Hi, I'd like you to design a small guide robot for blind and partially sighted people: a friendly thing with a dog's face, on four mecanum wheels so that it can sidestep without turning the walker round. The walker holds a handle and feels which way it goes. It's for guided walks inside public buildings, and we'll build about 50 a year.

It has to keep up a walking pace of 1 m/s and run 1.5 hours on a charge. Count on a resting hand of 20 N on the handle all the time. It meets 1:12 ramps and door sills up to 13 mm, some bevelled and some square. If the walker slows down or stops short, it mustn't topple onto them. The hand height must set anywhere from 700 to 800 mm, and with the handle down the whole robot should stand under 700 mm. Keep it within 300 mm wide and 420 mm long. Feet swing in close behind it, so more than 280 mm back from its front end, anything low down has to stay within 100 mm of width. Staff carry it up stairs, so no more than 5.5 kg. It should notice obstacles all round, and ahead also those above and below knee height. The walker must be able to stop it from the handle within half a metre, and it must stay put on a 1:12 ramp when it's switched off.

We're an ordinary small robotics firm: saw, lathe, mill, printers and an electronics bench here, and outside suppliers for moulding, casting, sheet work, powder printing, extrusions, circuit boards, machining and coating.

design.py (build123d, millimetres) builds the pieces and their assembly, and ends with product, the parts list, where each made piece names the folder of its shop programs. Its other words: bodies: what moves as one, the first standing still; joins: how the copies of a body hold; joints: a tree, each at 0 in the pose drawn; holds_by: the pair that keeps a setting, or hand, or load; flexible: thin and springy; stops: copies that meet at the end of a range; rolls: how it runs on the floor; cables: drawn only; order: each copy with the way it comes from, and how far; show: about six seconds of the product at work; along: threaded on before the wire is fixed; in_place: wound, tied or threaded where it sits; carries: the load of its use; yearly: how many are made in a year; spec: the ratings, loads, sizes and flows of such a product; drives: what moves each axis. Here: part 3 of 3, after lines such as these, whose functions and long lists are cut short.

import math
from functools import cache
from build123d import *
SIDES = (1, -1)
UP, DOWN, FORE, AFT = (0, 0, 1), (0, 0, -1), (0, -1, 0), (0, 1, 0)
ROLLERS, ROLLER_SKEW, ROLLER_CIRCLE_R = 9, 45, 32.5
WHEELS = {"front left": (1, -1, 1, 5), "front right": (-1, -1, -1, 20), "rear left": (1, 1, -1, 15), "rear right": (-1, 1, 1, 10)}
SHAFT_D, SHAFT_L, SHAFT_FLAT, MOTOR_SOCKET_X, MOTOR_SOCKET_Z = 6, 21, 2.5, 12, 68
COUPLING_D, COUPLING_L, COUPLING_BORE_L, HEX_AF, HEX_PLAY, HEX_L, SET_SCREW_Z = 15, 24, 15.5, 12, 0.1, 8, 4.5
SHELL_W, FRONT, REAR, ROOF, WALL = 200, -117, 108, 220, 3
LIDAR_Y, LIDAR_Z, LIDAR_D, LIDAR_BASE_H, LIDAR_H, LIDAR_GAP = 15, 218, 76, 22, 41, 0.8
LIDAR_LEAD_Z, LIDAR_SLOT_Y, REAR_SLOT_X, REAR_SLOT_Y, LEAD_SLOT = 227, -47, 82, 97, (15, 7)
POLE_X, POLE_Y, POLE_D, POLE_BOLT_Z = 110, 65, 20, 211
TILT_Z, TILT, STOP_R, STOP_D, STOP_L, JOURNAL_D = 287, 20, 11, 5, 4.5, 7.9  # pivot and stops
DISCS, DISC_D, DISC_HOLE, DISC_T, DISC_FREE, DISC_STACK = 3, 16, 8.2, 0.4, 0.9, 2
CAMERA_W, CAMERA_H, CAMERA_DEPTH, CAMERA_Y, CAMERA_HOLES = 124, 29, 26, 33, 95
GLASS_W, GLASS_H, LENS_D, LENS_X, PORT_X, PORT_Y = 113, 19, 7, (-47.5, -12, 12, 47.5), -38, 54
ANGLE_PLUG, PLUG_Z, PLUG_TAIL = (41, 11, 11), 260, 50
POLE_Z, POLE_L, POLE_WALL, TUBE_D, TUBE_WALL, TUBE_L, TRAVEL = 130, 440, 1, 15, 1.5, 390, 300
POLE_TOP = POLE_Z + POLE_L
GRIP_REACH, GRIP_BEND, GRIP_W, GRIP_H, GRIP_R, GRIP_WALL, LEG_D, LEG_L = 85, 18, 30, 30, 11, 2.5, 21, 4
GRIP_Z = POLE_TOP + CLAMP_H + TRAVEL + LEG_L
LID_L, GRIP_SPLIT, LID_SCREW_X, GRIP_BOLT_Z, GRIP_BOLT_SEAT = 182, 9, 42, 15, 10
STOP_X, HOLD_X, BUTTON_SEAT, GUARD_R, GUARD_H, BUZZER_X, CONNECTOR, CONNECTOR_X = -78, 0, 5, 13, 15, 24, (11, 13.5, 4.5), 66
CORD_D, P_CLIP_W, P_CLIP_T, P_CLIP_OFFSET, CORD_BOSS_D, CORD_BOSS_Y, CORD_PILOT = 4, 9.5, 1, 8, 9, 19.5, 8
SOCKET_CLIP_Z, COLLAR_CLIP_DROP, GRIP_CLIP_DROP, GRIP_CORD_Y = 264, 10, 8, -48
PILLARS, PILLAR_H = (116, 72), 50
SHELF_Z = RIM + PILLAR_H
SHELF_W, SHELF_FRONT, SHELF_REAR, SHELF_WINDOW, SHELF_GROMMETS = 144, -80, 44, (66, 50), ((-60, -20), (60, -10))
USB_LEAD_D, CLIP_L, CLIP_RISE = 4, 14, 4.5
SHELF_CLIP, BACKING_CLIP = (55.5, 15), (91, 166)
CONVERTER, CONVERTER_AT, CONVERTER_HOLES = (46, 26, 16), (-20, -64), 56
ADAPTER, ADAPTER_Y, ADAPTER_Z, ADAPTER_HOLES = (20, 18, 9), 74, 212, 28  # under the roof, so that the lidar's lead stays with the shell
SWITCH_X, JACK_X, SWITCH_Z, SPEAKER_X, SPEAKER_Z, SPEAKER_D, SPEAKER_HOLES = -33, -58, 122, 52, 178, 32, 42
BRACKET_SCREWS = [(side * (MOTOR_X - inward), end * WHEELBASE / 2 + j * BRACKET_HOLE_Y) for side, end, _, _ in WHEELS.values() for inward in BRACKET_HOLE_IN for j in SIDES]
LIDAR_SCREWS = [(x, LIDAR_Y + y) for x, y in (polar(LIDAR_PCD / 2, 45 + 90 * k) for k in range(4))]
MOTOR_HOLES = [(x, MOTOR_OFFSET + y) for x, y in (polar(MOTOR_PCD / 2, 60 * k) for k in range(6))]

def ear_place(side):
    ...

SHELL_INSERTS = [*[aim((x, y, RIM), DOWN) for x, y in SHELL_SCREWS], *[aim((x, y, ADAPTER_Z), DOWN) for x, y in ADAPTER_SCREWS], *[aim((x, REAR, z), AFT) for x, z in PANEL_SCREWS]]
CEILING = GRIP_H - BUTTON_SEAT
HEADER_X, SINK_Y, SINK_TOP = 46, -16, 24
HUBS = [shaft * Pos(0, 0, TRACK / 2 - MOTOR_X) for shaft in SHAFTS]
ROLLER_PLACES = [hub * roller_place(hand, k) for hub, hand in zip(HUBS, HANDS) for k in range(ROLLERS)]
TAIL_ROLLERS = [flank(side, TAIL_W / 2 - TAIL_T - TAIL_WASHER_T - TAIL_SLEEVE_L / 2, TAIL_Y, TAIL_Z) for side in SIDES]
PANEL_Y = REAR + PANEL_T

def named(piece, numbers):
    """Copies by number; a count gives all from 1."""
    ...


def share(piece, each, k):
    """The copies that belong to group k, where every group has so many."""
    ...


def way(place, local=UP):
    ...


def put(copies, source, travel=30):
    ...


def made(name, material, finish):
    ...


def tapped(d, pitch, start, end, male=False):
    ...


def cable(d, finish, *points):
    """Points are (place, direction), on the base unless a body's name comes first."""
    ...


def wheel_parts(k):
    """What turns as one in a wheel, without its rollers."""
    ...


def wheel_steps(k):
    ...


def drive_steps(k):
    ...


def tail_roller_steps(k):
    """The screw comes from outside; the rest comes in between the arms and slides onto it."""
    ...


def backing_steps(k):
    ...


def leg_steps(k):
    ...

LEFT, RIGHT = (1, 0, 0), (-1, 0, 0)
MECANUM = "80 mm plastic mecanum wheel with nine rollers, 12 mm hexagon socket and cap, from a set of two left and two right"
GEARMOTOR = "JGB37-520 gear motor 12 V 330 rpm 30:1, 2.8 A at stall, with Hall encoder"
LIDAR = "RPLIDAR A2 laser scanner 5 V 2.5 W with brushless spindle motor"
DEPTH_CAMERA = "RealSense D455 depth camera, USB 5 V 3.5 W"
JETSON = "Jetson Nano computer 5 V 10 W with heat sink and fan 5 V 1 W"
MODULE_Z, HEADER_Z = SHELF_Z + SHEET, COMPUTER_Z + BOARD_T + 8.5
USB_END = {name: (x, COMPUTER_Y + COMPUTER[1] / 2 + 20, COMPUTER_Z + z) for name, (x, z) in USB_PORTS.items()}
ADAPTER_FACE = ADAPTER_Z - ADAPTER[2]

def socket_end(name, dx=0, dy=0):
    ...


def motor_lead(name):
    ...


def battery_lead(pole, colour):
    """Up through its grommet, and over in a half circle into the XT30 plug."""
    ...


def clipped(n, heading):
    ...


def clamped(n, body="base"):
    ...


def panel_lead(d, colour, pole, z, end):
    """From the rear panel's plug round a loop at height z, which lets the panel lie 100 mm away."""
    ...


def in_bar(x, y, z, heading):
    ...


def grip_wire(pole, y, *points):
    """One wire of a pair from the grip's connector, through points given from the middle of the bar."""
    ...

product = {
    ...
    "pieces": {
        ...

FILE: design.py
        **made("Battery tab", "PET", "black plastic"),
        **made("Shell", "PA12", "#f2f2ec plastic"),
        **made("Ear", "PA12", "#474a5e plastic"),
        **made("Eye", "resin", "black plastic"),
        **made("Muzzle", "PA12", "#f4f0e8 plastic"),
        **made("Nose", "resin", "black plastic"),
        **made("Left socket", "PA12", "#f2f2ec plastic"),
        **made("Right socket", "PA12", "#f2f2ec plastic"),
        **made("Crossbar", "PA12", "#f2f2ec plastic"),
        **made("Pole", "aluminium 6063-T6", "#141414 paint"),
        **made("Inner tube", "aluminium 6063-T6", "black anodised aluminium"),
        **made("Slider", "acetal (POM)", "white plastic"),
        **made("Clamp collar", "PA12", "black plastic"),
        **made("Grip", "PA12", "#f2f2ec plastic"),
        **made("Grip lid", "PA12", "#f2f2ec plastic"),
        **made("Motor controller", "FR4", "green plastic"),
        **{f"{half} ring {hand}": {"bought": MECANUM, "finish": "#f2c230 plastic", "material": "ABS", "grams": grams} for half, grams in (("Outer", 13), ("Inner", 11)) for hand in "AB"},
        "Hub": {"bought": MECANUM, "finish": "black plastic", "material": "ABS", "grams": 16},
        "Hub cap": {"bought": MECANUM, "finish": "black plastic", "material": "ABS", "grams": 5},
        "Roller tyre": {"bought": MECANUM, "finish": "black rubber", "material": "TPU", "grams": 5.5},
        "Roller pin": {"bought": MECANUM, "finish": "steel", "material": "steel", "grams": 1.7},
        "Tail roller": {"bought": "polypropylene wheel 40 x 13 with plain bore for a 6 mm axle, 20 kg", "finish": "black plastic", "material": "PP", "grams": 7},
        "Tail sleeve": {"bought": "steel spacer sleeve 6 x 4.2 x 15", "finish": "zinc steel", "material": "steel", "grams": 1.7},
        "Coupling": {"bought": "brass wheel coupling, 6 mm bore to 12 mm hexagon", "finish": "brass", "material": "brass", "grams": 26,
                     "threads": [tapped(4, 0.7, (0, 0, COUPLING_L), (0, 0, COUPLING_BORE_L + 0.3)), tapped(4, 0.7, (0, COUPLING_D / 2, SET_SCREW_Z), (0, SHAFT_FLAT, SET_SCREW_Z))]},
        "Gearmotor": {"bought": GEARMOTOR, "finish": "dark grey paint", "material": "steel", "grams": 145, "threads": [tapped(3, 0.5, (x, y, 0), (x, y, -4)) for x, y in MOTOR_HOLES]},
        "Motor shaft": {"bought": GEARMOTOR, "finish": "steel", "material": "steel", "grams": 7},
        "Lidar base": {"bought": LIDAR, "finish": "#343532 plastic", "grams": 120, "threads": [tapped(3, 0.5, (x, y - LIDAR_Y, 0), (x, y - LIDAR_Y, 6)) for x, y in LIDAR_SCREWS]},
        "Lidar head": {"bought": LIDAR, "finish": "#262625 plastic", "grams": 70},
        "Camera": {"bought": DEPTH_CAMERA, "finish": "#dcdde2 paint", "material": "aluminium", "grams": 106, "threads": [tapped(4, 0.7, (side * CAMERA_HOLES / 2, 0, 0), (side * CAMERA_HOLES / 2, 0, 5)) for side in SIDES]},

        "Camera glass": {"bought": DEPTH_CAMERA, "finish": "#060608 plastic", "grams": 6},
        "Camera lens": {"bought": DEPTH_CAMERA, "finish": "#3a383c plastic", "grams": 0.1},
        "Camera plug": {"bought": "angled USB-C plug of the camera's lead", "finish": "black plastic", "grams": 8},
        "USB plug": {"bought": "USB-A plug of a moulded lead", "finish": "black plastic", "grams": 5},
        "Computer": {"bought": JETSON, "finish": "#2c3a32 plastic", "grams": 140},
        "Computer fan": {"bought": JETSON, "finish": "black plastic", "grams": 15},
        "Converter": {"bought": "step-down converter module 12 V to 5 V 5 A", "finish": "aluminium", "grams": 40},
        "Lidar adapter": {"bought": "USB serial adapter for the lidar, with a power socket 5 V 2 A", "finish": "black plastic", "grams": 8},
        "Speaker": {"bought": "USB speaker 32 mm, 5 V 2 W", "finish": "black plastic", "grams": 18},
        "Battery": {"bought": "hard-case lithium battery 11.1 V 5 Ah with XT30 socket, 20 A protection and balancing board and thermistor", "finish": "#1c2230 plastic", "grams": 400},
        "Battery plug": {"bought": "angled XT30 plug, 15 A", "finish": "black plastic", "grams": 2},
        "Cord clamp": {"bought": "nylon P-clip for a 4 mm cord", "finish": "black plastic", "material": "PA6", "grams": 0.4},
        "Cable clip": {"bought": "self-adhesive nylon clip for a 4 mm cable", "finish": "black plastic", "grams": 0.5},
        "Battery strap": {"bought": "hook-and-loop strap 20 mm", "finish": "black fabric", "material": "fabric", "grams": 6},
        "Grommet": {"bought": "rubber grommet 8 x 12 x 2", "finish": "black rubber", "material": "rubber", "grams": 1},
        "Main switch": {"bought": "SWITCH rocker", "finish": "black plastic"},
        "Charge jack": {"bought": "JACK 5.5x2.1"},
        "Jack nut": {"bought": "ISO4035 M8x1"},
        "Hold button": {"bought": "momentary push button 12 mm, 24 V 1 A", "finish": "black plastic", "grams": 5, "threads": [tapped(12, 0.75, (0, 0, 0), (0, 0, -9), True)]},
        "Hold button nut": {"bought": "panel nut M12x0.75", "finish": "black plastic", "grams": 0.4, "threads": [tapped(12, 0.75, (0, 0, 0), (0, 0, 3))]},
        "Stop button": {"bought": "latching stop button 16 mm, two normally closed contacts, 24 V 3 A", "finish": "red plastic", "grams": 12, "threads": [tapped(16, 1, (0, 0, 0), (0, 0, -11), True)]},
        "Stop button nut": {"bought": "slotted round panel nut M16x1", "finish": "black plastic", "grams": 1, "threads": [tapped(16, 1, (0, 0, 0), (0, 0, 3))]},
        "Vibration motor": {"bought": "coin vibration motor 10 x 3, 3 V 0.2 W", "finish": "steel", "grams": 1},
        "Grip connector": {"bought": "keyed eight-pole wire connector, 1.5 mm pitch, 50 V 1 A", "finish": "white plastic", "grams": 0.6},
        "Pillar": {"bought": "hexagon spacer M3x50, tapped at both ends", "finish": "brass", "material": "brass", "grams": 8,
                   "threads": [tapped(3, 0.5, (0, 0, 0), (0, 0, 10)), tapped(3, 0.5, (0, 0, PILLAR_H), (0, 0, PILLAR_H - 10))]},
        "Disc spring": {"bought": "disc spring DIN 2093 C 16 x 8.2 x 0.4", "finish": "blackened steel", "material": "spring steel", "grams": 0.45, "flexible": True},
        "Journal washer": {"bought": "large washer ISO 7093 4.3 x 12 x 1", "finish": "stainless steel", "material": "steel", "grams": 0.8},
        "Slider pin": {"bought": "spring pin ISO 8752 2 x 14", "finish": "blackened steel", "material": "spring steel", "grams": 0.2},  # 2.3 across when free; drawn as fitted, without its slit
        **{name: {"bought": "ISO7380 M4x12", "finish": "stainless steel"} for name in ("Side screw", "Socket screw")},
        "Pole bolt": {"bought": "ISO7380 M4x40", "finish": "stainless steel"},
        "Wheel screw": {"bought": "ISO4762 M4x20", "finish": "blackened steel"},
        **{name: {"bought": standard} for standard, names in {
            "ISO7380 M3x6": ("Lidar screw", "Board screw", "Module screw"),
            "ISO7380 M3x8": ("Shelf screw", "Panel screw"), "ISO7380 M3x10": ("Speaker screw",), "ISO7380 M3x12": ("Bracket screw",),
            "ISO7380 M3x25": ("Grip bolt",), "ISO7380 M4x10": ("Camera screw",), "ISO7380 M4x25": ("Collar screw", "Pivot screw"), "ISO7380 M4x30": ("Tail screw",),
            "ISO4762 M2.5x6": ("Computer screw",), "ISO4762 M3x5": ("Motor screw",), "ISO4762 M3x10": ("Shell screw",),
            "ISO4762 M3x12": ("Foot screw",), "ISO4762 M3x16": ("Cradle screw",), "ISO4017 M4x25": ("Clamp bolt",), "ISO4026 M4x5": ("Set screw",),
            "TAPPING 2.9x9.5": ("Lid screw", "Cord screw"),
            "ISO10511 M3": ("Bracket nut", "Speaker nut", "Grip nut"), "ISO10511 M4": ("Pivot nut", "Pole nut", "Collar nut", "Tail nut"), "DIN466 M4": ("Clamp nut",),
            "NYLON M8": ("Friction washer",), "ISO7089 M8": ("Pivot washer",), "ISO7089 M4": ("Tail washer",),
            "INSERT M3x4": ("Shell insert",), "CLINCH M3": ("Module nut", "Foot nut"), "CLINCH M4": ("Side nut", "Socket nut"),
            "STANDOFF M3x14": ("Board post",), "STANDOFF M2.5x8": ("Computer post",)}.items() for name in names},
    },
    "bodies": {
        "base": ["Chassis-1"],
        **{f"{name} wheel": [*[f"{piece}-{k + 1}" for piece in ("Motor shaft", "Coupling", "Set screw", "Wheel screw")], *wheel_parts(k)] for k, name in enumerate(WHEELS)},
        **{f"roller {n}": [f"Roller tyre-{n}"] for n in range(1, len(ROLLER_PLACES) + 1)},
        **{f"tail roller {n}": [f"Tail roller-{n}"] for n in (1, 2)},
        "lidar head": ["Lidar head-1"],
        "camera": ["Crossbar-1", "Camera-1", "Camera glass-1", "Camera plug-1", *named("Camera lens", 4), *named("Camera screw", 2), *named("Pivot screw", 2), *named("Pivot nut", 2), *named("Journal washer", 2)],
        "handle": ["Grip-1", "Grip lid-1", "Stop button-1", "Stop button nut-1", "Hold button-1", "Hold button nut-1", "Vibration motor-1", "Grip connector-1", "Cord clamp-3", "Cord screw-3",
                   *[copy for piece in ("Inner tube", "Slider", "Slider pin", "Grip bolt", "Grip nut", "Lid screw") for copy in named(piece, 2)]],
    },
    "joins": [
        *[[post, "Chassis-1", "press"] for post in named("Board post", 4)],
        *[[copy, "Shelf-1", "press"] for copy in named("Computer post", 4) + named("Module nut", 2)],
        # The knurled inserts are set with heat, not pressed cold
        *[[copy, "Shell-1", "press"] for copy in named("Shell insert", len(SHELL_INSERTS))],
        *[[copy, f"Backing plate-{k + 1}", "press"] for k in range(2) for copy in share("Side nut", 2, k) + share("Socket nut", 2, k) + share("Foot nut", 2, k)],
        *[[f"Clamp collar-{n}", f"Pole-{n}", "snap"] for n in (1, 2)],
        *[[f"Slider pin-{n}", f"Inner tube-{n}", "press"] for n in (1, 2)],
        *[[copy, "Shell-1", "glue"] for copy in (*named("Ear", 2), *named("Eye", 2), "Muzzle-1")],
        # Plugs are held by their contact springs and pull out by hand
        *[[plug, "Computer-1", "press"] for plug in named("USB plug", 3)],
        ["Camera plug-1", "Camera-1", "press"], ["Battery plug-1", "Battery-1", "press"], ["Main switch-1", "Rear panel-1", "snap"],
        # The front plate, vibration motor, connector, clips, pads and tab are stuck on with adhesive tape
        ["Nose-1", "Muzzle-1", "glue"], ["Front plate-1", "Chassis-1", "glue"], ["Vibration motor-1", "Grip-1", "glue"], ["Grip connector-1", "Grip-1", "glue"],
        *[[clip, on, "glue"] for clip, on in zip(named("Cable clip", 4), ("Backing plate-1", "Backing plate-2", "Shelf-1", "Shell-1"))], ["Battery tab-1", "Battery-1", "glue"],
        *[[pad, "Battery cradle-1", "glue"] for pad in named("Battery pad", 3)],
        ["Battery strap-1", "Battery-1", "tie"], ["Battery strap-1", "Battery cradle-1", "tie"],
    ],
    "joints": [
        *[{"name": f"{name} wheel", "type": "hinge", "on": "base", "moves": f"{name} wheel", "at": list(hub.position), "axis": LEFT} for name, hub in zip(WHEELS, HUBS)],
        *[{"name": f"roller {k + 1}", "type": "hinge", "on": f"{list(WHEELS)[k // ROLLERS]} wheel", "moves": f"roller {k + 1}", "at": list(place.position), "axis": way(place)}
          for k, place in enumerate(ROLLER_PLACES)],
        *[{"name": f"tail roller {k + 1}", "type": "hinge", "on": "base", "moves": f"tail roller {k + 1}", "at": list(place.position), "axis": LEFT} for k, place in enumerate(TAIL_ROLLERS)],
        {"name": "lidar", "type": "hinge", "on": "base", "moves": "lidar head", "at": [0, LIDAR_Y, LIDAR_Z + LIDAR_BASE_H], "axis": UP},
        # The left pivot holds about 0.3 N m against 0.025 from the camera; its screw is done up tight on the journal and needs no setting
        {"name": "camera tilt", "type": "hinge", "on": "base", "moves": "camera", "at": [0, POLE_Y, TILT_Z], "axis": LEFT, "range": [-TILT, TILT], "holds_by": ["Friction washer-1", "Crossbar-1"]},
        # Both collars are drawn shut across their slits and hold about 200 N each; one is named
        {"name": "handle", "type": "slide", "on": "base", "moves": "handle", "at": [POLE_X, POLE_Y, POLE_TOP], "axis": UP, "range": [-TRAVEL, 0], "holds_by": ["Clamp collar-1", "Inner tube-1"]},
    ],
    "stops": [
        *[{"joint": "camera tilt", "at": end * TILT, "between": ["Crossbar-1", "Left socket-1"]} for end in SIDES],
        {"joint": "handle", "at": 0, "between": ["Slider-1", "Clamp collar-1"]},
        {"joint": "handle", "at": -TRAVEL, "between": ["Grip-1", "Clamp collar-1"]},
    ],
    "drives": [
        # At 11.1 V: 305 rpm free (1.28 m/s), and 2.6 A x 0.0116 N m/A x 30 x 0.7 at stall. Speeding up at 1 m/s2 on a 10 degree ramp takes 0.16 N m.
        # No holding brake: without power, relays short the windings through resistors
        *[{"joint": f"{name} wheel", "by": [f"Gearmotor-{k + 1}", f"Motor shaft-{k + 1}"], "rated": 0.3, "peak": 0.6, "speed": 1830, "brake": False} for k, name in enumerate(WHEELS)],
        {"joint": "lidar", "by": ["Lidar base-1", "Lidar head-1"], "rated": 0.005, "peak": 0.015, "speed": 3600, "brake": False},
    ],
    # The robot also moves sideways and turns on the spot; only its forward run is given
    # With the hand on it, it keeps all four wheels down on twice the slope of a 1:12 ramp; the controller keeps to 1 m/s2
    # With that hand it takes a 6 mm sill at 0.3 m/s, and one of 13 mm only if it is bevelled, at 0.1 m/s
    "rolls": {"along": FORE, "wheels": [[f"{name} wheel", *share("Roller tyre", ROLLERS, k)] for k, name in enumerate(WHEELS)]},
    # A resting hand. A walker who lags rocks the robot onto its tail rollers; the rear wheels go on pulling, and the inertial sensor slows them to the walker's pace
    "carries": [{"on": ["Grip-1"], "newtons": 20}],
    # Rails: battery 11.1 V (12.6 V full), then a 15 A blade fuse on the controller.
    #   Motor rail: from that fuse through the 16 A relay K1; 10.3 A with all four bridges at their limit. It is charged through 100 ohm before K1 closes, and measured, so a welded contact is found.
    #   Switched rail: a 3 A fuse and the main switch, 2.6 A at most; it feeds the relays' coils, the converter and the controller's regulators (5 V and 3.3 V, 0.15 A).
    #   5 V 5 A from the converter by two leads: 3.2 A to the computer with its fan, camera (0.7 A) and speaker (0.4 A, on the other USB stack); 0.5 A to the lidar's adapter, 1.5 A as it starts.
    #   Charge jack: 12.6 V 2 A, in through a 3 A fuse and a diode, so its pin is dead.
    # Each gearmotor: its own DRV8871 bridge (limited to 2.57 A) and resettable fuse (holds 1.25 A, trips at 2.5 A), and its encoder a timer input, by one six-core lead.
    # Stop button: one contact in series with all three relays' coils, the other an input that drops them too. K1 cuts the motor rail; K2 and K3 take each motor off its bridge
    #   and short it through 10 ohm, also when the robot is off or the pack cuts out. From 1 m/s it stops in about 0.25 m; let go, it stands on a 1:12 ramp, and creeps at 0.16 m/s on 10 degrees.
    #   These resistors are rated 7 W, so the robot may be towed by its handle while it is off.
    # Hold button: an input. Vibration motor: a transistor. All by the eight-core grip cord.
    # Lidar and its motor: the adapter, which gives its data by USB. Camera and speaker: USB. Computer to controller: a serial lead.
    # Every lead between base, shell, handle and panel is plugged at the rear opening before the panel goes on. Plugs on the controller, adapter, motors and header are not drawn
    "cables": [
        *[motor_lead(name) for name in WHEELS],
        battery_lead(1, "red rubber"),
        battery_lead(-1, "black rubber"),
        *[panel_lead(1.8, "red rubber", j / 2 - 1.5, 135 - j, (SWITCH_X + j * 3.5, PANEL_Y - 17, SWITCH_Z)) for j in SIDES],
        panel_lead(3, "black rubber", 1.5, 131, (JACK_X, PANEL_Y - 13, SWITCH_Z)),
        cable(3, "red rubber", (socket_end("converter"), UP), ((*SHELF_GROMMETS[0], SHELF_Z - 2), UP), ((*SHELF_GROMMETS[0], MODULE_Z + 3), UP), ((-62, -36, MODULE_Z + 17), FORE),
              ((-62, -48, MODULE_Z + 15), (0, -1, -0.2)), ((CONVERTER_AT[0] - CONVERTER[0] / 2, CONVERTER_AT[1], MODULE_Z + 10), LEFT)),
        cable(3, "red rubber", ((CONVERTER_AT[0] + CONVERTER[0] / 2, CONVERTER_AT[1] + 3, MODULE_Z + 10), LEFT), ((22, -57, MODULE_Z + 22), (0.6, 0.3, 0.7)),
              ((38, -45, HEADER_Z + 15), (0.6, 0.8, 0)), ((HEADER_X, -32, HEADER_Z), DOWN)),
        cable(2, "grey rubber", (socket_end("host"), UP), ((*SHELF_GROMMETS[1], SHELF_Z - 2), UP), ((*SHELF_GROMMETS[1], HEADER_Z), UP), ((53, -10, HEADER_Z + 7), RIGHT), ((HEADER_X, -10, HEADER_Z), DOWN)),
        cable(4, "red rubber", ((CONVERTER_AT[0] + CONVERTER[0] / 2, CONVERTER_AT[1] - 4, MODULE_Z + 10), LEFT), ((SHELF_CLIP[0], -40, MODULE_Z + CLIP_RISE), AFT), *clipped(3, AFT),
              ((SHELF_CLIP[0] - 1, 50, MODULE_Z + 6), AFT), ((40, 90, 156), RIGHT), ((6, ADAPTER_Y + 6, 186), UP), ((5, ADAPTER_Y + 4, ADAPTER_FACE), UP)),
        cable(4, "black rubber", ((0, LIDAR_Y - LIDAR_D / 2 - 5, LIDAR_LEAD_Z), (0, -1, -0.15)), ((0, LIDAR_SLOT_Y, ROOF - 1.5), (0, -0.6, -0.8)), ((0, -37, 196), AFT), *clipped(4, AFT),
              ((0, ADAPTER_Y - ADAPTER[1] / 2, ADAPTER_FACE + 4), AFT)),
        cable(3.5, "black rubber", ((-5, ADAPTER_Y + 4, ADAPTER_FACE), DOWN), ((-7, 98, 172), DOWN), ((-3, 80, USB_END["lidar"][2]), FORE), (USB_END["lidar"], FORE)),
        # The speaker's lead has a loop for the panel too
        cable(3, "black rubber", ((SPEAKER_X, REAR - 14, SPEAKER_Z), FORE), ((SPEAKER_X, 40, 186), FORE), ((39, 27, 186), RIGHT), ((26, 40, 184), AFT), ((24, 64, 170), AFT),
              ((12, 76, USB_END["speaker"][2] + 1), RIGHT), (USB_END["speaker"], FORE)),
        cable(USB_LEAD_D, "black rubber", ("camera", (-REAR_SLOT_X, PORT_Y + 3, PLUG_Z), (0, 1, -0.35)), ((-REAR_SLOT_X, REAR_SLOT_Y, ROOF - 1.5), (0, 0.2, -1)), ((-75, 96, 195), DOWN),
              *clipped(2, DOWN), ((-67, 92, 141), LEFT), ((-32, 86, 156), (0.7, -0.45, 0.4)), (USB_END["camera"], FORE)),
        # The grip cord runs behind the left pole, and free from the collar to the grip: 340 mm of flexible cord, which hangs in a loop when the handle is down
        cable(CORD_D, "black rubber", (socket_end("grip"), UP), ((48, 66, 128), (0.8, 0.6, 0.15)), ((72, 86, 136), (0.8, 0.4, 0.45)), *clipped(1, UP), ((REAR_SLOT_X, REAR_SLOT_Y, ROOF - 1.5), UP), *clamped(1), *clamped(2),
              ((80, 82, POLE_TOP + 50), (-0.45, -0.15, 0.9)), ("handle", (86, 22, GRIP_Z - 70), (0.45, -0.15, 0.9)), *clamped(3, "handle"),
              in_bar(POLE_X, GRIP_REACH + GRIP_CORD_Y, GRIP_WALL, UP), in_bar(POLE_X, GRIP_BEND + 4, 17, FORE), in_bar(POLE_X - GRIP_BEND, 0, 21, RIGHT),
              in_bar(CONNECTOR_X + CONNECTOR[0] / 2, 0, CEILING - CONNECTOR[2] / 2, RIGHT)),
        *[grip_wire(j, i * (4.5 + j * 0.7), (LID_SCREW_X, i * 7.5, 17 + j, RIGHT), (HOLD_X, i * 9.5, 13 + j, RIGHT), (-LID_SCREW_X, i * 7.5, 9 + j, RIGHT),
                    (STOP_X + 4 + j * 3, i * 3, 5.2, RIGHT), (STOP_X + j * 3, i * 3, GRIP_H - 21, UP)) for i in SIDES for j in SIDES],
        *[grip_wire(j, 1.5 + j * 0.7, (LID_SCREW_X, 5.5, 14 + j, RIGHT), (HOLD_X + 8 + j * 2, j, 6.5, RIGHT), (HOLD_X + j * 2, 0, GRIP_H - 19, UP)) for j in SIDES],
        *[grip_wire(j, j * 0.7 - 1.5, (LID_SCREW_X, -5.5, 21.5 + j, RIGHT), (BUZZER_X + 4.8, j, CEILING - 1.2, RIGHT)) for j in SIDES],
    ],
    "order": [
        {"put": ["Chassis-1"]}, put(named("Board post", 4), DOWN), put(named("Grommet", 5), UP),
        put(named("Motor bracket", 4), DOWN), put(named("Bracket screw", len(BRACKET_SCREWS)), UP),
        {"group": "tail", "steps": [{"put": ["Tail-1"]}, *tail_roller_steps(0), *tail_roller_steps(1)]},
        put("@tail", DOWN, 70), put(named("Bracket nut", len(BRACKET_SCREWS)), DOWN, 70),
        *[step for k in range(4) for step in drive_steps(k)],
        put("Front plate-1", FORE), put("Deck-1", UP), put("Motor controller-1", UP), put(named("Board screw", 4), UP),
        {"group": "cradle", "steps": [{"put": ["Battery cradle-1"]}, put(named("Battery pad", 3), UP, 60)]},
        put("@cradle", DOWN, 70), put(named("Pillar", 4), UP), put(named("Cradle screw", 4), DOWN),
        {"group": "battery", "steps": [{"put": ["Battery-1"]}, put("Battery tab-1", UP)]},
        put("@battery", LEFT, 150), {"put": ["Battery strap-1"], "in_place": "tied"}, put("Battery plug-1", RIGHT),
        {"group": "shelf", "steps": [
            {"put": ["Shelf-1"]}, put([*named("Computer post", 4), *named("Module nut", 2)], DOWN), put([*named("Grommet", (6, 7)), "Cable clip-3"], UP),
            put(["Computer-1", "Computer fan-1"], UP), put(named("Computer screw", 4), UP), put("Converter-1", UP), put(named("Module screw", 2), UP)]},
        put("@shelf", UP), put(named("Shelf screw", 4), UP),
        {"group": "bridge", "steps": [
            {"put": ["Crossbar-1"]}, {"put": ["Pivot nut-1"], "path": [[-11, 0, 0], [0, 0, 20]]}, {"put": ["Pivot nut-2"], "path": [[11, 0, 0], [0, 0, 20]]},
            put(["Camera-1", "Camera glass-1", *named("Camera lens", 4)], FORE), put(named("Camera screw", 2), AFT), put("Camera plug-1", DOWN),
            *[put(copy, LEFT) for copy in ("Friction washer-1", "Left socket-1", "Pivot washer-1", *named("Disc spring", DISCS), "Journal washer-1", "Pivot screw-1")],
            *[put(copy, RIGHT) for copy in ("Right socket-1", "Journal washer-2", "Pivot screw-2")]]},
        {"group": "shell", "steps": [
            {"put": ["Shell-1"]}, put(named("Shell insert", 4), DOWN), put(named("Shell insert", range(5, 9)), AFT),
            put(named("Ear", 2), way(ear_place(1), FORE)), put([*named("Eye", 2), "Muzzle-1"], FORE), put("Nose-1", FORE),
            put(["Lidar base-1", "Lidar head-1"], UP), put(named("Lidar screw", 4), DOWN), put(["Lidar adapter-1", "Cable clip-4"], DOWN), put(named("Module screw", (3, 4)), DOWN),
            *backing_steps(0), *backing_steps(1), put("@bridge", UP, 110), put(share("Socket screw", 2, 0), LEFT), put(share("Socket screw", 2, 1), RIGHT)]},
        put("@shell", UP, 110), put(named("Shell screw", 2) + named("Foot screw", 4), DOWN), put(named("USB plug", 3), AFT, 60),
        *[step for k in range(4) for step in wheel_steps(k)],
        *leg_steps(0), *leg_steps(1),
        {"group": "grip", "steps": [
            {"put": ["Grip-1"]}, put(["Stop button-1", "Hold button-1"], UP, 45), put(["Stop button nut-1", "Hold button nut-1", "Vibration motor-1", "Grip connector-1"], DOWN),
            put("Cord clamp-3", LEFT), put("Cord screw-3", LEFT), put("Grip lid-1", DOWN), put(named("Lid screw", 2), DOWN)]},
        put("@grip", UP, 50), put("Grip nut-1", RIGHT), put("Grip nut-2", LEFT), put("Grip bolt-1", LEFT), put("Grip bolt-2", RIGHT),
        put(named("Cord clamp", 2), AFT), put(named("Cord screw", 2), AFT),
        {"group": "panel", "steps": [
            {"put": ["Rear panel-1"]}, put(["Main switch-1", "Charge jack-1"], AFT), put(["Jack nut-1", "Speaker-1"], FORE), put(named("Speaker screw", 2), AFT), put(named("Speaker nut", 2), FORE)]},
        put("@panel", AFT), put(named("Panel screw", 4), AFT),
    ],
    "show": [
        {"move": {"handle": -TRAVEL}, "seconds": 0.8},
        {"move": {"handle": 0, "camera tilt": TILT, "lidar": 360}, "seconds": 1},
        {"move": {"roll": 500, "camera tilt": -10, "lidar": 1440}, "seconds": 2.2},
        {"move": {"roll": 0, "camera tilt": 0, "lidar": 2520}, "seconds": 2},
    ],
    "spec": {"grams": 4600, "size": [254, 369, 934], "volts": 11.1, "watts": 30, "run_hours": 1.5,
             # Either tail roller may have to carry the whole robot and the hand; both sides are alike
             "loads": [{"on": "Tail roller-1", "newtons": 65, "way": UP}]},
}
